**Hand-over after the customer visit: KF16 hand valve**

The customer builds utility panels for laboratories and pilot plants. They need a hand-operated diaphragm valve with KF16 flanges, to shut off or throttle vacuum, vent, purge and clean-water lines. They expect to take 3,000 a year.

**Fit**
- Both ends KF16 to ISO 2861; 117 ± 1 mm face to face, to suit existing pipework. The line's own clamps carry the valve, so keep it under 0.7 kg.
- Wheel no more than 85 mm across. Nothing higher than 110 mm above the pipe's axis, even fully open.

**Duty**
- Water, air and nitrogen, flowing either way, from 0.001 mbar absolute to 10 bar, at -20 to 90 °C. Shell test at 15 bar. Above 1.5 bar the customer fits outer rings to the KF joints.
- At least 2.5 m³/h of water at 1 bar drop.
- Nothing that the medium touches may rust or carry grease.

**Handling**
- Shut to open in four turns or fewer, with at most 5 N m to close against 10 bar.
- It must stay where it is set, without a lock.
- People will lean on it: 8 N m at either end of travel must do no harm.
- Open or shut must be readable on the valve itself.

**Service**
- Sealing parts are renewed at the yearly shutdown, with the valve's body left in the pipe. One fitter does it with ordinary spanners, and we can't count on his tightening torque.
- A failed seal must show on the outside.

**Our side**
We make small valves and vacuum fittings. The shop cuts with catalogue cutters and taps and won't have special ones ground. Each valve is put together by one person at a bench.

## Design

**What pushes on the rubber**

A 38 mm diaphragm carries 1.0 MPa × 1,150 mm² = 1,150 N at 10 bar. I allow another 350 N to flatten the sealing bead, an estimate still to be tested, so the stem must push with 1,500 N. Vacuum pulls the other way with 0.1 × 1,150 = 115 N. Turning the rubber dish over may take about 170 N more, also to be tested, so the lifting parts are sized for 285 N. The shell test lifts the bonnet with 1.5 MPa over the 42 mm sealing ring, or 2.1 kN.

**A low dam instead of a clear bore**

A straight-through valve drains well, but its rubber must reach the floor of the 15.8 mm bore. At 3 mm a turn that is 5.3 turns, against four allowed, and the rubber's arc becomes about 40% longer than its 38 mm span. A weir across the bore brings the seat up to meet the rubber. The seat is a sphere of 36 mm radius, 5.5 mm deep, so the arc is only 5% longer than the span. The stroke is 9 mm.

The price is a bend in the flow. The opening below the land is about 2/3 × 38 × 5.5 = 140 mm², and the rubber's further rise makes up for its bead. At 2.5 m³/h the water moves at 5 m/s there, a velocity head of 0.12 bar, so 1 bar leaves eight such heads for the bends.

**Three turns that stay put**

A 1.5 mm pitch would need six turns. A two-start thread with 6 mm lead would need one and a half, but its lead angle of 8.7° is about the friction angle, so it could creep. Single-start Tr14x3 opens in three turns at 4.4° and locks itself. It is also a catalogue tap.

With friction of 0.15, closing takes 1,500 N × (1.47 mm at the thread + 0.65 mm at the stem's end) = 3.2 N m. With poor grease, at 0.2, it takes 4.0 N m.

The bonnet is stainless steel, and a stainless stem would be liable to gall in it. The stem is therefore brass, which avoids a separate bush.

**Pressing without wringing**

If the stem were fixed to the rubber it would twist it. Instead, a button on the stem turns in a T-slot in a stainless compressor. The compressor's four wings slide in channels cast into the bonnet, with 0.6 mm play. Its face has a radius of 31.5 mm, concentric with the seat, and presses the 4.5 mm rubber along the weir nearly to the bowl's edges. An M4 stud bonded into the rubber lifts the middle. Its head sits under a fabric ply, so the pull spreads into the cloth.

**Squeeze that the fitter can't spoil**

Four M5 bolts at 3 N m give about 3 kN each. On the bare rubber rim, some 1,500 mm², that would be 8 MPa and would vary with every spanner. Four posts under the bonnet, 4.5 mm high, therefore land on the body and take the surplus. The rim is then squeezed 0.8 mm in 5.3 (15%), and its ring bead 1.6 mm in 6.1 (26%).

At the weir, a 1.2 mm bead is pressed flat when the valve is shut. The wheel can go 0.3 mm further, a tenth of a turn. Its hub then meets the bonnet's neck and the squeeze ends at 1.5 mm, 26 to 29%.

**Stops for a strong hand**

In the opening direction, a collar on the stem meets the bonnet's roof, so the T-slot never takes the hand's force. Fresh grease loads the stops most: at 8 N m and a friction of 0.1, either stop sees up to 8 / (1.13 + 0.83 mm) = 4.1 kN. Spread over a ring of 78 mm², that is 52 MPa. In the closing direction the M5 wheel screw carries this load, at about 290 MPa.

**Wheel and neck**

The wheel is 74 mm across, so 3.2 N m needs 43 N at each side. It rises with the stem, and the length of bare neck under its skirt shows the position: 8 mm shut, 17 mm open. A wheel that stays at one height would need its own bearing and an indicator.

**Castings, bar work and mouldings**

Body, bonnet and compressor are investment cast in 304. The body's passages sweep up to the weir between thin walls, and a welded body would put seams in the medium. Only working faces and holes are cut, such as KF ends, land, seat, posts, T-slot and threads. Channels and pockets open in the direction in which the die draws. The bonnet is open below, so the long trapezoidal tap can run right through.

Stem, stud and hub insert are turned. The diaphragm is EPDM, compression moulded round stud and ply. It suits water, air and nitrogen over this temperature range. The wheel is PA6 moulded round a brass insert, which takes the clamping so that no plastic can creep under the screw. The screw has a hexagon head and stands open in a well 27 mm across, where a cranked 8 mm ring spanner reaches it. A socket screw under a snap-in cap would stay cleaner, but the fitter would need a 4 mm hex key and a small screwdriver.

Bolts, dome nuts, washers and the wheel screw are bought. The M5x20 bolts end 1.7 mm short of the dome nuts' floors.

**Order of assembly**

1. Screw the diaphragm's stud into the compressor and line up the bead with the wings.
2. Grease the stem and start it in the bonnet from below.
3. Hook the compressor onto the button from the side, then turn the stem to draw the wings into their channels, which keep it hooked.
4. Set this on the body with the valve slightly open, and tighten the bolts crosswise until the posts are down.
5. Fit wheel, washers and screw, then test.

For service, four nuts free everything above the body. With the wheel off, the stem then lowers the compressor out of its channels, and the diaphragm can be unscrewed clear of the posts.

**Check against the brief**

- KF16 ends and 117 mm: met. The tube is 19 mm outside, under the 20 mm that KF16 allows.
- Wheel and height: met, at 74 mm and 99 mm fully open.
- Mass: met by estimate. Castings of 56 cm³ × 7.9 g/cm³ give 0.44 kg, and the rest about 0.15 kg, so 0.6 kg.
- Turns and closing torque: met by calculation, at 3 turns and 3.2 to 4.0 N m.
- Holding its setting: met by lead angle; vibration is to be tested.
- 8 N m at the stops: the stop faces hold, at 52 MPa where brass bar bears 170. So does the stem: its square sees 8 N m / (0.208 × 7.9³ mm³) = 78 MPa in shear, against about 98. The moulded wheel is to be tested. The wheel screw falls short: its clamping force of about 3 kN is less than the stop's 4.1 kN, so the hub can lift. Before release, screw and square must grow, or the closing stop must bypass the screw.
- Shell at 15 bar: the 1.6 mm tube sees 1.5 × 7.9 / 1.6 = 7 MPa; the whole valve is to be tested.
- Flow, tightness from vacuum to 10 bar, and the temperature range: to be tested.
- Flow either way: met, as the passage is symmetrical.
- No rust or grease in the medium: met. It touches only 304 and EPDM.
- Readable position: met, though there is no scale.
- Failed seal shows: met for a torn diaphragm under pressure, by a 2 mm weep hole in the bonnet. Missed under vacuum, when the hole only draws air in, and for a leak across the weir. I know no cheap cure for these two, so before release the customer must tell us whether leak tests with the line's own gauge, between the yearly renewals, will do.
- Service in the pipe with ordinary spanners: met, with 8 mm spanners for the bolts and for the wheel screw. A year's life for the rubber is to be tested.
- Our shop and bench: met. The bonnet's thread takes a catalogue tap, the T-slot a 13.5 x 3 mm DIN 850 cutter, and one person can follow the order above.

Some weak spots stay open until the customer answers. EPDM does not bear mineral oil, so oil mist from a vacuum pump must be kept out: can he fit a trap? Water does not drain across the weir when the wheel points up; lines that must run dry need a drain on each side. Dirt can settle round the open wheel screw; if that troubles him, the well needs a cap. Thread and button need fresh grease, also free of mineral oil, with each new diaphragm, and the nuts need a check after the first hot cycle.

design.py (build123d, millimetres) builds the pieces and their assembly, and ends with product, the parts list, where each made piece names the folder of its shop programs. Its other words: bodies: what moves as one, the first standing still; joins: how the copies of a body hold; joints: a tree, each at 0 in the pose drawn; stops: copies that meet at the end of a range; loops: pins that close a linkage; order: each copy with the way it comes from, and how far; show: about six seconds of the product at work; stands: false if it is held, hung or bolted down; mounted: what a wall, door or bench holds; along: threaded on before the wire is fixed; bends: pressed aside as the other moves; yearly: how many are made in a year; spec: the ratings, loads, sizes and flows of such a product.

FILE: design.py
"""Manual weir diaphragm valve with KF16 ends, drawn shut. In each piece, x runs along the pipe and z along the stem."""
import math

from build123d import *


# Ends: KF16 to ISO 2861
LENGTH = 117
KF_D, KF_RIM, KF_TAPER = 30, 3, 15
KF_RECESS_D, KF_RECESS_DEPTH = 17.2, 2.5
KF_ROOT_R, EDGE_BREAK = 1, 0.3
TUBE_D, BORE_D = 19, 15.8
KF_ROOT = KF_RIM + (KF_D - TUBE_D) / 2 * math.tan(math.radians(KF_TAPER))

# Outline and bolts that body, diaphragm and bonnet share
FLANGE_X, FLANGE_Y = 53, 58
FLANGE_END, FLANGE_SIDE = 46, 30  # straight lengths before rounding
FLANGE_CORNER_R, FLANGE_SIDE_R, CAST_R = 7, 20, 0.8
BOLT_X, BOLT_Y, BOLT_HOLE_D = 35, 44, 5.5
BOLTS = [(i * BOLT_X / 2, j * BOLT_Y / 2) for i, j in ((1, 1), (-1, 1), (-1, -1), (1, -1))]

# Body, from the pipe's axis
LAND_Z, BODY_FLANGE_T = 12, 4
BARREL_D, BARREL_L, SADDLE_R = 21, 58, 4
BELLY_R, BELLY_WALL, BELLY_Z = 20.5, 3, 13
PAD_D, PAD_Z = 12, -11.5  # gate pad
SEAT_R, SEAT_DEPTH, SEAT_EDGE_R = 36, 5.5, 3  # spherical seat
WEIR_CREST, WEIR_EDGE_R, WEIR_FOOT_Z, WEIR_FLANK_R, BLEND_R = 6, 0.8, -8.2, 18, 1.5
BOWL_R = math.sqrt(SEAT_R**2 - (SEAT_R - SEAT_DEPTH) ** 2)

# Diaphragm, from the body's land
DIAPHRAGM_T = 4.5  # as clamped
TAB_W, TAB_L, TAB_R = 20, 5, 2
RIM_SQUEEZE, RIM_MARGIN, RIM_HOLE_D = 0.8, 1, 9
BEAD_R, BEAD_H, RING_BEAD_D, RING_BEAD_H = 1.5, 1.2, 42, 0.8
BOSS_D, BOSS_TOP, BOSS_R, BOSS_CHAMFER, BOSS_PLAY = 16, 3.5, 1, 1, 0.2
PLY_X, PLY_Y, PLY_T, PLY_COVER, PLY_HOLE_D = 46, 48, 0.5, 2.5, 12

# Stud, from the crown of its head
STUD_D, STUD_PITCH, STUD_L, STUD_THREAD_L = 4, 0.7, 12.5, 5.4
STUD_HEAD_D, STUD_HEAD_T, STUD_COVER, STUD_LEAD = 12, 1.7, 4, 0.5
STUD_COLLAR_D, STUD_COLLAR_TOP = 6, 6
STUD_CROWN_R = SEAT_R - STUD_COVER

# Bonnet, from the face that clamps the diaphragm
BONNET_FLANGE_T = 5
TOWER_X, TOWER_Y = 35, 41
FLANK_R, FLANK_X, FLANK_Y = 25, 59, 51  # hollow flanks, and the spacing of their centres
SHOULDER_D, SHOULDER_H, SHOULDER_ANGLE = 22, 30.5, 40
NECK_D, STEP_H = 19.5, 1
TOWER_R = 1.2  # corners and roots of the ribs
NECK_TOP, ROOF_H, MOUTH_CHAMFER = 49.2, 28, 0.5
BONNET_WALL, RELIEF_ANGLE, RELIEF_R = 2, 22, 3
POST_D = 8.5  # four posts stand on the body's land and set the rim's squeeze
WEEP_D, WEEP_H = 2, 17

# Stem, from the button's face: Tr14x3 to ISO 2904, greased brass in steel; it locks itself at a lead angle of 4.4 degrees
STEM_D, STEM_PITCH, STEM_CORE_D, TURNS = 14, 3, 10.5, 3
STROKE = TURNS * STEM_PITCH
RESERVE = 0.3  # the valve shuts on its weir; so much further on, the hub lands on the neck and saves the rubber
BUTTON_D, BUTTON_T, STEM_NECK_D, COLLAR_D, COLLAR_Z = 13, 2.7, 8, 18, 6
RUN_OUT, HUB_SEAT_D = 4.5, 12
SQUARE, SQUARE_PLAY, SQUARE_PILOT_D, DRIVE_D, DRIVE_LEAD = 8, 0.08, 8.2, 10, 1.2
SCREW_D, SCREW_PITCH, SCREW_TAP_DEPTH, SCREW_HOLE_DEPTH = 5, 0.8, 10, 12.5
THREAD_DEPTH, THREAD_LEAD = (STEM_D - STEM_CORE_D) / 2, (STEM_D - HUB_SEAT_D) / 2

# Compressor, from the lowest point of its sphere
GUIDE_PLAY, WING_H, WING_EDGE_R = 0.6, 12, 0.6
COMPRESSOR_D, COMPRESSOR_H, POCKET_D, POCKET_TOP = 20.5, 18, 7, 7.2
SLOT_FLOOR, SLOT_W, SLOT_H, SLOT_MOUTH = 13, 13.5, 3, 9  # for a DIN 850 keyseat cutter

# Handwheel, from the lower face of its insert
WHEEL_D, LOBES, WHEEL_TURNED = 74, 6, 14
SCALLOP_R, SCALLOP_CENTRE, LOBE_CORNER_R = 13.5, 40.5, 1.5
RIM_Z, WHEEL_TOP, CROWN_R, CROWN_FLAT_D = 6.5, 24, 72, 32
SKIRT_D, SKIRT_Z, WELL_D, WELL_EDGE_R, WHEEL_EDGE_R = 32, -10, 27, 0.5, 1
WALL, RIB_T, RIB_Z, DRAFT, BORE_DRAFT = 2.5, 1.1, 10, 1, 0.6
HUB_D, HUB_TOP, WEB_Z, WEB_R = 19, 14, 12, 0.6
INSERT_D, INSERT_H, INSERT_FLANGE_D, INSERT_FLANGE_T = 14, 16, 18, 2
INSERT_PLAIN_D, KNURL_Z, KNURL_TOP = 13, 4, 12.5

# Bought fasteners; the dome nuts take 3 N m
BOLT_D, BOLT_L, HEX_AF, HEX_CHAMFER, BOLT_HEAD_H = 5, 20, 8, 0.7, 3.5
NUT_HEX_H, NUT_H, NUT_DOME_D, NUT_THREAD_L = 4, 10, 7.6, 6
LOCK_BORE, LOCK_D, LOCK_T, LOCK_GAP = 5.1, 9.2, 1.2, 0.5
SCREW_L = 12  # the wheel screw has the bolts' head
WASHER_BORE, WASHER_D, WASHER_T = 5.3, 10, 1
WHEEL_WASHER_D, WHEEL_WASHER_T = 15, 2

# Heights above the pipe's axis
CREST_Z = LAND_Z - SEAT_DEPTH
STUD_Z = CREST_Z + STUD_COVER
BONNET_Z = LAND_Z + DIAPHRAGM_T
COMPRESSOR_Z = CREST_Z + DIAPHRAGM_T
STEM_Z = COMPRESSOR_Z + SLOT_FLOOR
WHEEL_Z = BONNET_Z + NECK_TOP + RESERVE
SCREW_Z = WHEEL_Z + INSERT_H + WHEEL_WASHER_T + LOCK_T
BOLT_Z = LAND_Z - BODY_FLANGE_T - WASHER_T - LOCK_T

# Sizes that follow from these heights
PLY_Z = STUD_Z + STUD_HEAD_T - LAND_Z
BOSS_SEAT = LAND_Z + BOSS_TOP - COMPRESSOR_Z
COLLAR_TOP = BONNET_Z + ROOF_H - STROKE - STEM_Z
STEM_SHOULDER = WHEEL_Z - STEM_Z
STEM_TOP = STEM_SHOULDER + INSERT_H - 0.3  # ends short, so that the screw clamps the insert

UP = (Align.CENTER, Align.CENTER, Align.MIN)
DOWN = (Align.CENTER, Align.CENTER, Align.MAX)


def tan(degrees):
    return math.tan(math.radians(degrees))


def lean(height):
    """How far a moulded round wall leans over this height."""
    return height * tan(BORE_DRAFT)


def at_height(items, z):
    """The edges that lie flat at this height."""
    return ShapeList(e for e in items if all(abs((e @ t).Z - z) < 1e-4 for t in (0, 0.3, 0.6)))


def turned(points, mode=Mode.ADD):
    """Revolves a half section of (radius, z) points about z."""
    return revolve(Face(Wire.make_polygon([(r, 0, z) for r, z in points])), Axis.Z, mode=mode)


def flange_outline():
    with BuildSketch() as outline:
        right = [(FLANGE_END / 2, -FLANGE_Y / 2), (FLANGE_X / 2, -FLANGE_SIDE / 2),
                 (FLANGE_X / 2, FLANGE_SIDE / 2), (FLANGE_END / 2, FLANGE_Y / 2)]
        Polygon(*right, *[(-x, -y) for x, y in right], align=None)
        fillet([v for v in outline.vertices() if math.isclose(abs(v.Y), FLANGE_Y / 2)], FLANGE_CORNER_R)
        fillet([v for v in outline.vertices() if math.isclose(abs(v.X), FLANGE_X / 2)], FLANGE_SIDE_R)
    return outline.sketch


def tower_outline(inset=0):
    """The four-ribbed section of the bonnet, of the room in it, and of the compressor."""
    with BuildSketch() as outline:
        Rectangle(TOWER_X - 2 * inset, TOWER_Y - 2 * inset)
        with GridLocations(FLANK_X, FLANK_Y, 2, 2):
            Circle(FLANK_R + inset, mode=Mode.SUBTRACT)
        fillet(outline.vertices(), TOWER_R)
    return outline.sketch


def dish(lift=0):
    """The room over the seat, below the land at z = 0; with lift, the same over the diaphragm's back."""
    radius, reach = SEAT_R - lift, RING_BEAD_D / 2
    with BuildPart() as room:
        with BuildSketch(Plane.XZ) as section:
            with BuildLine():
                edge = (math.sqrt(radius**2 - (radius - SEAT_DEPTH) ** 2), lift)
                RadiusArc((0, lift - SEAT_DEPTH), edge, -radius)
                Polyline(edge, (reach, lift), (reach, lift + 2), (0, lift + 2), (0, lift - SEAT_DEPTH))
            make_face()
            fillet(section.vertices().sort_by_distance(edge)[0], SEAT_EDGE_R + lift)
        revolve(axis=Axis.Z)
    return room.part


def weir():
    foot, knee = (WEIR_CREST / 2 + WEIR_FLANK_R, WEIR_FOOT_Z), (WEIR_CREST / 2, WEIR_FOOT_Z + WEIR_FLANK_R)
    with BuildPart() as dam:
        with BuildSketch(Plane.XZ):
            with BuildLine():
                Polyline(foot, (0, WEIR_FOOT_Z), (0, BELLY_Z), (WEIR_CREST / 2, BELLY_Z), knee)
                RadiusArc(knee, foot, -WEIR_FLANK_R)
            make_face()
            mirror(about=Plane.YZ)
        extrude(amount=BELLY_R, both=True)
    return dam.part


def passage():
    """Both bores and the bowl that they sweep up into, parted by the weir."""
    with BuildPart() as room:
        with Locations((0, 0, BELLY_Z)):
            Sphere(BELLY_R - BELLY_WALL, arc_size2=0, rotation=(0, 0, 90), align=DOWN)
        add(weir(), mode=Mode.SUBTRACT)
        corners = room.faces().filter_by(GeomType.SPHERE).edges()
        fillet(corners - at_height(corners, BELLY_Z), BLEND_R)
        Cylinder(BORE_D / 2, LENGTH, rotation=(0, 90, 0))
        add(weir(), mode=Mode.SUBTRACT)
    return room.part


def body_outside():
    underside, end, tube, barrel = LAND_Z - BODY_FLANGE_T, LENGTH / 2, TUBE_D / 2, BARREL_D / 2
    with BuildPart() as body:
        with BuildSketch(Plane.YZ) as saddle:  # the flange, and the saddle that joins it to the barrel
            Circle(barrel)
            Rectangle(BARREL_D, underside, align=(Align.CENTER, Align.MIN))
            with Locations((0, underside)):
                Rectangle(FLANGE_Y, BODY_FLANGE_T, align=(Align.CENTER, Align.MIN))
            fillet(saddle.vertices().sort_by_distance((0, underside))[:2], SADDLE_R)
        extrude(amount=FLANGE_X / 2, both=True)
        extrude(flange_outline(), LAND_Z, both=True, mode=Mode.INTERSECT)
        with Locations((0, 0, BELLY_Z)):
            Sphere(BELLY_R)
        split(bisect_by=Plane.XY.offset(LAND_Z), keep=Keep.BOTTOM)
        fillet(body.faces().filter_by(GeomType.SPHERE).edges(), BLEND_R)
        with BuildSketch() as section:  # barrel, tubes and KF flanges
            Polygon((0, 0), (end, 0), (end, KF_D / 2), (end - KF_RIM, KF_D / 2), (end - KF_ROOT, tube),
                    (BARREL_L / 2 + barrel - tube, tube), (BARREL_L / 2, barrel), (0, barrel), align=None)
            chamfer(section.vertices().sort_by_distance((end, KF_D / 2))[0], EDGE_BREAK)
            fillet(section.vertices().sort_by_distance((end - KF_ROOT, tube))[0], KF_ROOT_R)
            fillet(section.vertices().sort_by_distance((BARREL_L / 2, tube))[:2], BLEND_R)
            mirror(about=Plane.YZ)
        revolve(axis=Axis.X)
        Cylinder(PAD_D / 2, -PAD_Z, align=DOWN)
        fillet(body.edges(Select.NEW), CAST_R)
    return body.part


def waterway(stock=0):
    """The passage and the room over the seat; the weir's shoulders and the rims of both openings are rounded."""
    with BuildPart() as room:
        add(passage())
        with Locations((0, 0, LAND_Z + stock)):
            add(dish())
        fillet(room.edges(Select.NEW).sort_by_distance(BOLTS[0]), WEIR_EDGE_R + stock)
    return room.part


def make_body():
    with BuildPart() as body:
        add(body_outside())
        add(waterway(), mode=Mode.SUBTRACT)
        with GridLocations(LENGTH, 0, 2, 1):
            Cylinder(KF_RECESS_D / 2, 2 * KF_RECESS_DEPTH, rotation=(0, 90, 0), mode=Mode.SUBTRACT)
        with Locations(*BOLTS):
            Hole(BOLT_HOLE_D / 2)
    return body.part


def make_stud():
    """The head is crowned to leave an even cover of rubber, and bonded to it. The mould shuts on the plain collar."""
    with BuildPart() as stud:
        Cylinder(STUD_HEAD_D / 2, STUD_HEAD_T, align=UP)  # knurled against spinning, drawn plain
        Cylinder(STUD_COLLAR_D / 2, STUD_COLLAR_TOP, align=UP)
        Cylinder(STUD_D / 2, STUD_L, align=UP)
        Sphere(STUD_CROWN_R, align=UP, mode=Mode.INTERSECT)
        chamfer(at_height(stud.edges(), STUD_L), STUD_LEAD)
    return stud.part


def ply_dish():
    """The fabric before it is trimmed: flat over the stud's head, then along the diaphragm's dish and out into its rim."""
    radius, root = SEAT_R - PLY_COVER, BOSS_D / 2 + BOSS_R
    foot = (root, SEAT_R - SEAT_DEPTH - math.sqrt(radius**2 - root**2))
    edge = (math.sqrt(radius**2 - (radius - SEAT_DEPTH) ** 2), PLY_COVER)
    with BuildPart() as fabric:
        with BuildSketch(Plane.XZ):
            with BuildLine():
                Polyline((STUD_COLLAR_D / 2, PLY_Z), (STUD_HEAD_D / 2 + PLY_T, PLY_Z), foot)
                RadiusArc(foot, edge, -radius)
                Line(edge, (PLY_Y, PLY_COVER))
                offset(amount=PLY_T, side=Side.LEFT)
            make_face()
        revolve(axis=Axis.Z)
    return fabric.part


def make_ply():
    """Woven polyamide inside the rubber: it bears the line's pressure and the stud's pull."""
    with BuildPart() as ply:
        add(ply_dish())
        Box(PLY_X, PLY_Y, 2 * DIAPHRAGM_T, mode=Mode.INTERSECT)
        with Locations(*BOLTS):
            Hole(PLY_HOLE_D / 2)
    return ply.part


def diaphragm_outside():
    """The beads and the rim's pad are drawn as moulded: land, weir and bonnet press them flat."""
    with BuildPart() as diaphragm:
        with Locations(Plane.YZ.shift_origin((0, 0, SEAT_R - SEAT_DEPTH))):
            Torus(SEAT_R - BEAD_R + BEAD_H, BEAD_R)  # weir bead
        split(bisect_by=Plane.XY.offset(BEAD_H), keep=Keep.BOTTOM)
        with BuildSketch():
            add(flange_outline())
            with Locations((0, -FLANGE_Y / 2)):
                RectangleRounded(TAB_W, 2 * TAB_L, TAB_R)  # marking tab
        extrude(amount=DIAPHRAGM_T)
        add(dish())
        with Locations((0, 0, BEAD_R - RING_BEAD_H)):
            Torus(RING_BEAD_D / 2, BEAD_R)
        add(dish(DIAPHRAGM_T), mode=Mode.SUBTRACT)
        with BuildSketch(Plane.XY.offset(DIAPHRAGM_T)):
            offset(flange_outline(), -RIM_MARGIN)
            Circle(BOWL_R + RIM_MARGIN / 2, mode=Mode.SUBTRACT)
        extrude(amount=RIM_SQUEEZE)
        with Locations((0, 0, BOSS_TOP)):
            Cylinder(BOSS_D / 2, BOSS_TOP + DIAPHRAGM_T / 2, align=DOWN)
        fillet(diaphragm.edges(Select.NEW), BOSS_R)
        chamfer(at_height(diaphragm.edges(), BOSS_TOP), BOSS_CHAMFER)
        with Locations(*BOLTS):
            Hole(RIM_HOLE_D / 2)
    return diaphragm.part


def make_diaphragm():
    with BuildPart() as diaphragm:
        add(diaphragm_outside())
        add(make_ply(), mode=Mode.SUBTRACT)
        with Locations((0, 0, STUD_Z - LAND_Z)):
            add(make_stud(), mode=Mode.SUBTRACT)
    return diaphragm.part


def compressor_casting():
    with BuildPart() as casting:
        extrude(tower_outline(BONNET_WALL + GUIDE_PLAY), WING_H)
        Sphere(SEAT_R - DIAPHRAGM_T, align=UP, mode=Mode.INTERSECT)
        fillet([e for e in casting.faces().filter_by(GeomType.SPHERE).edges() if e.center().Z > 2], WING_EDGE_R)
        with Locations((0, 0, WING_H)):
            Cylinder(COMPRESSOR_D / 2, COMPRESSOR_H - WING_H, align=UP)
        fillet(at_height(casting.edges(), WING_H).sort_by(SortBy.LENGTH)[-1], CAST_R)
        Cylinder(BOSS_D / 2 + BOSS_PLAY, BOSS_SEAT, align=UP, mode=Mode.SUBTRACT)
        chamfer(casting.edges(Select.NEW) + at_height(casting.edges(), BOSS_SEAT), BOSS_CHAMFER)
        Cylinder(POCKET_D / 2, POCKET_TOP, align=UP, mode=Mode.SUBTRACT)  # clears the stud's collar and run-out
    return casting.part


def make_compressor():
    with BuildPart() as compressor:
        add(compressor_casting())
        for width, height in ((SLOT_W, SLOT_H), (SLOT_MOUTH, COMPRESSOR_H)):  # T-slot, open toward +x
            with BuildSketch(Plane.XY.offset(SLOT_FLOOR)):
                SlotCenterPoint((COMPRESSOR_D / 2, 0), (0, 0), width)
            extrude(amount=height, mode=Mode.SUBTRACT)
        Hole(STUD_D / 2)
    return compressor.part


def ring(bore, outside, thickness):
    with BuildPart() as washer:
        Cylinder(outside / 2, thickness, align=UP)
        Hole(bore / 2)
    return washer.part


def make_stem():
    """The collar ends the opening stroke on the bonnet's roof, so the button lifts only the diaphragm."""
    start = COLLAR_TOP + RUN_OUT
    with BuildPart() as stem:
        with Locations((0, 0, STEM_SHOULDER)):
            Cylinder(DRIVE_D / 2, STEM_TOP - STEM_SHOULDER, align=UP)
            chamfer(at_height(stem.edges(), STEM_TOP), DRIVE_LEAD)
            Box(SQUARE - SQUARE_PLAY, SQUARE - SQUARE_PLAY, INSERT_H, align=UP, mode=Mode.INTERSECT)
        turned([(0, 0), (BUTTON_D / 2, 0), (BUTTON_D / 2, BUTTON_T), (STEM_NECK_D / 2, BUTTON_T), (STEM_NECK_D / 2, COLLAR_Z),
                (COLLAR_D / 2, COLLAR_Z), (COLLAR_D / 2, COLLAR_TOP), (STEM_CORE_D / 2, COLLAR_TOP), (STEM_CORE_D / 2, start),
                (STEM_D / 2, start + THREAD_DEPTH), (STEM_D / 2, STEM_SHOULDER - THREAD_LEAD), (HUB_SEAT_D / 2, STEM_SHOULDER),
                (0, STEM_SHOULDER)])
        chamfer(stem.edges().filter_by(GeomType.CIRCLE).filter_by(lambda e: math.isclose(e.radius, BUTTON_D / 2)), EDGE_BREAK)
        with Locations((0, 0, STEM_TOP)):
            CounterBoreHole((SCREW_D - SCREW_PITCH) / 2, SCREW_D / 2, SCREW_TAP_DEPTH, SCREW_HOLE_DEPTH)
    return stem.part


def tower(inset, top):
    """The ribbed tower under its conical shoulder, or with an inset the room in it."""
    apex = SHOULDER_H + SHOULDER_D / 2 * tan(SHOULDER_ANGLE) - inset / math.cos(math.radians(SHOULDER_ANGLE))
    with BuildPart() as part:
        extrude(tower_outline(inset), top)
        Cone(apex / tan(SHOULDER_ANGLE), 0, apex, align=UP, mode=Mode.INTERSECT)
        edges = part.faces().filter_by(GeomType.CONE).edges()
        fillet(edges if inset else [e for e in edges if e.bounding_box().max.Z < top - 1], CAST_R)
    return part.part


def bonnet_room():
    """The compressor's guide flares into a cone that backs the lifted diaphragm."""
    reach = FLANGE_X / 2
    with BuildPart() as room:
        with Locations((0, 0, BOWL_R * tan(RELIEF_ANGLE))):
            Cone(reach, 0, reach * tan(RELIEF_ANGLE), align=DOWN)
        add(tower(BONNET_WALL, ROOF_H))
        fillet(room.edges(Select.NEW), RELIEF_R)
    return room.part


def bonnet_casting():
    with BuildPart() as casting:
        add(tower(0, SHOULDER_H))
        extrude(flange_outline(), BONNET_FLANGE_T)
        deck = casting.faces().filter_by(Plane.XY).sort_by(Axis.Z)[1]
        fillet(deck.inner_wires()[0].edges(), TOWER_R)
        deck = casting.faces().filter_by(Plane.XY).sort_by(Axis.Z)[1]
        fillet(deck.outer_wire().edges(), CAST_R)
        with Locations((0, 0, SHOULDER_H)):
            Cylinder(SHOULDER_D / 2, STEP_H, align=UP)
            Cylinder(NECK_D / 2, NECK_TOP - SHOULDER_H, align=UP)
        fillet(at_height(casting.edges(), SHOULDER_H + STEP_H), STEP_H / 2)
        add(bonnet_room(), mode=Mode.SUBTRACT)
    return casting.part


def make_bonnet():
    with BuildPart() as bonnet:
        add(bonnet_casting())
        Hole(STEM_D / 2)
        chamfer(bonnet.edges(Select.NEW).filter_by(GeomType.CIRCLE), MOUTH_CHAMFER)
        with Locations(*BOLTS):
            Cylinder(POST_D / 2, DIAPHRAGM_T, align=DOWN)
            Hole(BOLT_HOLE_D / 2)
        with Locations((0, 0, WEEP_H)):
            Cylinder(WEEP_D / 2, TOWER_Y, rotation=(90, 0, 0), align=UP, mode=Mode.SUBTRACT)
    return bonnet.part


def insert_blank():
    """The knurled band is keyed in the plastic both ways; the mould shuts on the flange and on the plain nose."""
    with BuildPart() as blank:
        Cylinder(INSERT_FLANGE_D / 2, INSERT_FLANGE_T, align=UP)
        Cylinder(INSERT_PLAIN_D / 2, INSERT_H, align=UP)
        with Locations((0, 0, KNURL_Z)):
            Cylinder(INSERT_D / 2, KNURL_TOP - KNURL_Z, align=UP)  # knurled to carry the wheel's torque, drawn plain
    return blank.part


def make_hub_insert():
    with BuildPart() as insert:
        add(insert_blank())
        Box(SQUARE, SQUARE, INSERT_H, align=UP, mode=Mode.SUBTRACT)
        Hole(SQUARE_PILOT_D / 2)
    return insert.part


def wheel_form(inset=0):
    """The crowned six-lobed grip as a solid, or with an inset the hollow under it."""
    centre = WHEEL_TOP - math.sqrt(CROWN_R**2 - (CROWN_FLAT_D / 2) ** 2)
    with BuildPart() as form:
        with BuildSketch(Plane.XY.offset(RIM_Z)) as outline:
            Circle(WHEEL_D / 2 - inset)
            with PolarLocations(SCALLOP_CENTRE, LOBES, 180 / LOBES):
                Circle(SCALLOP_R + inset, mode=Mode.SUBTRACT)
            fillet(outline.vertices(), LOBE_CORNER_R)
        extrude(amount=WHEEL_TOP - RIM_Z - inset, taper=DRAFT)
        with Locations((0, 0, centre)):
            Sphere(CROWN_R - inset, mode=Mode.INTERSECT)
        fillet([e for e in form.faces().filter_by(GeomType.SPHERE).edges()
                if e.bounding_box().max.Z < WHEEL_TOP - inset - 1], WHEEL_EDGE_R)
    return form.part


def well():
    """The open room round the wheel screw, wide enough for a ring spanner."""
    depth, mouth = WHEEL_TOP - HUB_TOP, WELL_D / 2
    with BuildPart() as room:
        with Locations((0, 0, HUB_TOP)):
            Cone(mouth - lean(depth), mouth, depth, align=UP)
        fillet(at_height(room.edges(), HUB_TOP), WEB_R)
    return room.part


def make_handwheel():
    skirt, hub, under_crown = SKIRT_D / 2, HUB_D / 2, WHEEL_TOP - WALL / 2
    rib_start, rib_end = skirt - WALL / 2, SCALLOP_CENTRE - SCALLOP_R
    with BuildPart() as wheel:
        with BuildSketch(Plane.XY.offset(RIB_Z)):
            with PolarLocations((rib_start + rib_end) / 2, LOBES, 180 / LOBES):
                Rectangle(rib_end - rib_start, RIB_T)
        extrude(amount=under_crown - RIB_Z, taper=-DRAFT)
        add(wheel_form(WALL / 2), mode=Mode.INTERSECT)
        add(wheel_form() - wheel_form(WALL))
        turned([(0, SKIRT_Z), (skirt, SKIRT_Z), (skirt + lean(under_crown - SKIRT_Z), under_crown), (0, under_crown)])
        fillet(at_height(wheel.edges(), SKIRT_Z), WHEEL_EDGE_R)
        turned([(0, SKIRT_Z), (skirt - WALL + lean(WEB_Z - SKIRT_Z), SKIRT_Z), (skirt - WALL, WEB_Z), (hub, WEB_Z),
                (hub - lean(WEB_Z - INSERT_FLANGE_T), INSERT_FLANGE_T), (0, INSERT_FLANGE_T)], Mode.SUBTRACT)  # room for the bonnet's neck
        fillet(at_height(wheel.edges(), WEB_Z).sort_by(SortBy.LENGTH)[0], WEB_R)
        add([well(), insert_blank()], mode=Mode.SUBTRACT)
        fillet(wheel.faces().sort_by(Axis.Z)[-1].inner_wires()[0].edges(), WELL_EDGE_R)
    return wheel.part


def hexagon(height):
    """A fastener's hexagon, with its corners chamfered at both ends."""
    with BuildPart() as head:
        Cylinder(HEX_AF / 2 + HEX_CHAMFER, height, align=UP)
        chamfer(head.edges().filter_by(GeomType.CIRCLE), HEX_CHAMFER + 0.05)
        with BuildSketch():
            RegularPolygon(HEX_AF / 2, 6, major_radius=False)
        extrude(amount=height, mode=Mode.INTERSECT)
    return head.part


def make_bolt(length=BOLT_L):
    with BuildPart() as bolt:
        add(hexagon(BOLT_HEAD_H))
        Cylinder(BOLT_D / 2, length, align=DOWN)
        chamfer(at_height(bolt.edges(), -length), 0.6)
    return bolt.part


def make_dome_nut():
    with BuildPart() as nut:
        Cylinder(NUT_DOME_D / 2, NUT_H - NUT_DOME_D / 2, align=UP)
        with Locations((0, 0, NUT_H)):
            Sphere(NUT_DOME_D / 2, arc_size1=0, align=DOWN)
        add(hexagon(NUT_HEX_H))
        Cylinder(BOLT_D / 2, NUT_THREAD_L, align=UP, mode=Mode.SUBTRACT)
    return nut.part


def make_spring_washer():
    with BuildPart() as washer:
        add(ring(LOCK_BORE, LOCK_D, LOCK_T))
        Box(LOCK_D, LOCK_GAP, LOCK_T, align=(Align.MIN, Align.CENTER, Align.MIN), mode=Mode.SUBTRACT)
    return washer.part


def make_washer():
    return ring(WASHER_BORE, WASHER_D, WASHER_T)


def make_wheel_washer():
    return ring(WASHER_BORE, WHEEL_WASHER_D, WHEEL_WASHER_T)


def make_wheel_screw():
    return make_bolt(SCREW_L)


AXIS_HEIGHT = WHEEL_D / 2
OUT, IN = [0, -1, 0], [0, 1, 0]
WHEEL_DOWN, WHEEL_OPEN = -360 * RESERVE / STEM_PITCH, 360 * TURNS


def place(z, x=0, y=0, turn=0):
    return Location((0, 0, AXIS_HEIGHT), (90, 0, 0)) * Location((x, y, z), (0, 0, turn))


def point(z, x=0):
    return [x, -z, AXIS_HEIGHT]


def copies(name):
    return [f"{name}-{n + 1}" for n in range(len(BOLTS))]


def thread(male, d, pitch, start, end):
    return {"male": male, "d": d, "pitch": pitch, "from": [0, 0, start], "to": [0, 0, end]}


if __name__ == "__main__":
    bolt, spring_washer, washer, dome_nut = make_bolt(), make_spring_washer(), make_washer(), make_dome_nut()
    assembly = Compound(children=[
        place(0) * make_body(),  # Body-1
        place(LAND_Z) * make_diaphragm(),  # Diaphragm-1
        place(LAND_Z) * make_ply(),  # Ply-1
        place(STUD_Z) * make_stud(),  # Stud-1
        place(COMPRESSOR_Z) * make_compressor(),  # Compressor-1
        place(STEM_Z, turn=WHEEL_TURNED) * make_stem(),  # Stem-1
        place(BONNET_Z) * make_bonnet(),  # Bonnet-1
        place(WHEEL_Z, turn=WHEEL_TURNED) * make_hub_insert(),  # Hub insert-1
        place(WHEEL_Z, turn=WHEEL_TURNED) * make_handwheel(),  # Handwheel-1
        place(WHEEL_Z + INSERT_H) * make_wheel_washer(),  # Wheel washer-1
        place(SCREW_Z) * make_wheel_screw(),  # Wheel screw-1
        *[place(BOLT_Z, x, y) * Rot(180, 0, 0) * bolt for x, y in BOLTS],  # Bolt
        *[place(BOLT_Z, x, y) * spring_washer for x, y in BOLTS],  # Spring washer
        place(SCREW_Z - LOCK_T) * spring_washer,  # Spring washer-5
        *[place(BOLT_Z + LOCK_T, x, y) * washer for x, y in BOLTS],  # Washer
        *[place(BONNET_Z + BONNET_FLANGE_T, x, y, 30) * dome_nut for x, y in BOLTS],  # Dome nut
    ])

product = {
    "name": "KF16 manual diaphragm valve",
    "yearly": 3000,
    "pieces": {
        "Body": {"folder": "body", "material": "stainless steel 304", "finish": "stainless steel"},
        "Diaphragm": {"folder": "diaphragm", "material": "rubber EPDM", "finish": "black rubber"},
        "Ply": {"folder": "ply", "material": "fabric", "finish": "white fabric"},
        "Stud": {"folder": "stud", "material": "stainless steel 304", "finish": "stainless steel",
                 "threads": [thread(True, STUD_D, STUD_PITCH, STUD_L, STUD_L - STUD_THREAD_L)]},
        "Compressor": {"folder": "compressor", "material": "stainless steel 304", "finish": "stainless steel",
                       "threads": [thread(False, STUD_D, STUD_PITCH, POCKET_TOP, SLOT_FLOOR)]},
        "Stem": {"folder": "stem", "material": "brass C360", "finish": "brass",
                 "threads": [thread(True, STEM_D, STEM_PITCH, STEM_SHOULDER, COLLAR_TOP + RUN_OUT),
                             thread(False, SCREW_D, SCREW_PITCH, STEM_TOP, STEM_TOP - SCREW_TAP_DEPTH)]},
        "Bonnet": {"folder": "bonnet", "material": "stainless steel 304", "finish": "stainless steel",
                   "threads": [thread(False, STEM_D, STEM_PITCH, ROOF_H, NECK_TOP)]},
        "Hub insert": {"folder": "hub_insert", "material": "brass C360", "finish": "brass"},
        "Handwheel": {"folder": "handwheel", "material": "PA6", "finish": "black plastic"},
        "Wheel washer": {"bought": "heavy washer M5, DIN 7349, 5.3 x 15 x 2, A2", "material": "stainless steel 304", "finish": "stainless steel"},
        "Wheel screw": {"bought": f"ISO4017 M{SCREW_D}x{SCREW_L}", "material": "stainless steel 304", "finish": "stainless steel"},
        "Bolt": {"bought": f"ISO4017 M{BOLT_D}x{BOLT_L}", "material": "stainless steel 304", "finish": "stainless steel"},
        "Spring washer": {"bought": "spring lock washer M5, DIN 127 B, 5.1 x 9.2 x 1.2", "material": "stainless spring steel 301", "finish": "stainless steel"},
        "Washer": {"bought": f"ISO7089 M{BOLT_D}", "material": "stainless steel 304", "finish": "stainless steel"},
        "Dome nut": {"bought": f"DIN1587 M{BOLT_D}", "material": "stainless steel 304", "finish": "polished stainless steel"},
    },
    "bodies": {
        "housing": ["Body-1", "Bonnet-1", "Diaphragm-1", "Ply-1"],  # only the diaphragm's rim stands still
        "spindle": ["Stem-1", "Hub insert-1", "Handwheel-1", "Wheel washer-1", "Spring washer-5", "Wheel screw-1"],
        "compressor": ["Compressor-1", "Stud-1"],
    },
    "joins": [["Diaphragm-1", "Stud-1", "overmould"], ["Diaphragm-1", "Ply-1", "overmould"],
              ["Handwheel-1", "Hub insert-1", "overmould"]],
    "joints": [
        {"name": "wheel", "type": "screw", "on": "housing", "moves": "spindle", "at": point(WHEEL_Z), "axis": OUT,
         "pitch": STEM_PITCH, "range": [WHEEL_DOWN, WHEEL_OPEN]},
        {"name": "lift", "type": "slide", "on": "housing", "moves": "compressor", "at": point(STEM_Z), "axis": OUT,
         "range": [-RESERVE, STROKE]},
    ],
    # The button turns in the T-slot with 0.3 of end play, a tenth of a turn
    "loops": [{"between": ["compressor", "spindle"], "type": "slot", "along": [1, 0, 0], "at": point(STEM_Z + BUTTON_T / 2), "axis": OUT}],
    # The diaphragm's middle is pushed onto the weir, and pulled off it by the stud through the whole stroke
    "bends": [["Diaphragm-1", "Compressor-1"], ["Diaphragm-1", "Stud-1"], ["Ply-1", "Stud-1"]],
    "stops": [
        {"joint": "wheel", "at": WHEEL_DOWN, "between": ["Hub insert-1", "Bonnet-1"]},
        {"joint": "wheel", "at": WHEEL_OPEN, "between": ["Stem-1", "Bonnet-1"]},
    ],
    "order": [
        {"put": ["Body-1"]},
        # The rubber is moulded round stud and ply, not pushed on
        {"group": "diaphragm", "steps": [{"put": ["Stud-1"]}, {"put": ["Ply-1"], "from": OUT, "travel": 20},
                                         {"put": ["Diaphragm-1"], "from": IN, "travel": 20}]},
        {"group": "top works", "steps": [
            {"put": ["@diaphragm"]},
            {"put": ["Compressor-1"], "from": OUT, "travel": 15},  # screwed onto the stud
            {"put": ["Stem-1"], "from": [1, 0, 0], "travel": 40},
            # The stem's square stands 3.5 out of the neck while the compressor can still slide on or off under the bonnet.
            {"put": ["Bonnet-1"], "from": OUT, "travel": 75},  # drawn on by turning the stem into its thread
        ]},
        {"put": ["@top works"], "from": OUT, "travel": 30},
        {"put": copies("Washer"), "from": IN, "travel": 25},
        {"put": copies("Spring washer"), "from": IN, "travel": 30},
        {"put": copies("Bolt"), "from": IN, "travel": 45},
        {"put": copies("Dome nut"), "from": OUT, "travel": 65},
        # The wheel is moulded round the insert, not pushed on
        {"group": "wheel", "steps": [{"put": ["Hub insert-1"]}, {"put": ["Handwheel-1"], "from": OUT, "travel": 30}]},
        {"put": ["@wheel"], "from": OUT, "travel": 30},
        {"put": ["Wheel washer-1"], "from": OUT, "travel": 20},
        {"put": ["Spring washer-5"], "from": OUT, "travel": 25},
        {"put": ["Wheel screw-1"], "from": OUT, "travel": 30},
    ],
    "show": [{"move": {"wheel": 720}, "seconds": 3}, {"move": {"wheel": 0}, "seconds": 3}],
    "stands": False,
    "mounted": ["Body-1"],
    "spec": {
        "mates": [["Body-1", "KF16 flange", point(0, side * LENGTH / 2), [side, 0, 0]] for side in (-1, 1)],
        "vacuum": ["Body-1", "Diaphragm-1"], "wetted": ["Body-1", "Diaphragm-1"], "meets": ["air", "N2", "water"],
        # Above 1.5 bar the line's KF joints take an outer ring.
        "mbar": 0.001, "bar": 10, "range_c": [-20, 90], "size": [LENGTH, None, None],
        "flows": [{"of": "water", "bar": 10, "in": point(0, 5 - LENGTH / 2), "out": point(0, LENGTH / 2 - 5),
                   "open": {"wheel": WHEEL_OPEN}, "shut": {"wheel": 0}, "bore": STROKE - BEAD_H}],
        "work": [{"drive": "wheel", "by": "hand", "out": "lift", "travel": STROKE, "newtons": 1500}],
        "loads": [{"in": "Body-1", "bar": 15}, {"joint": "wheel", "newton_metres": 8}],  # shell test; a hand's full force
    },
}
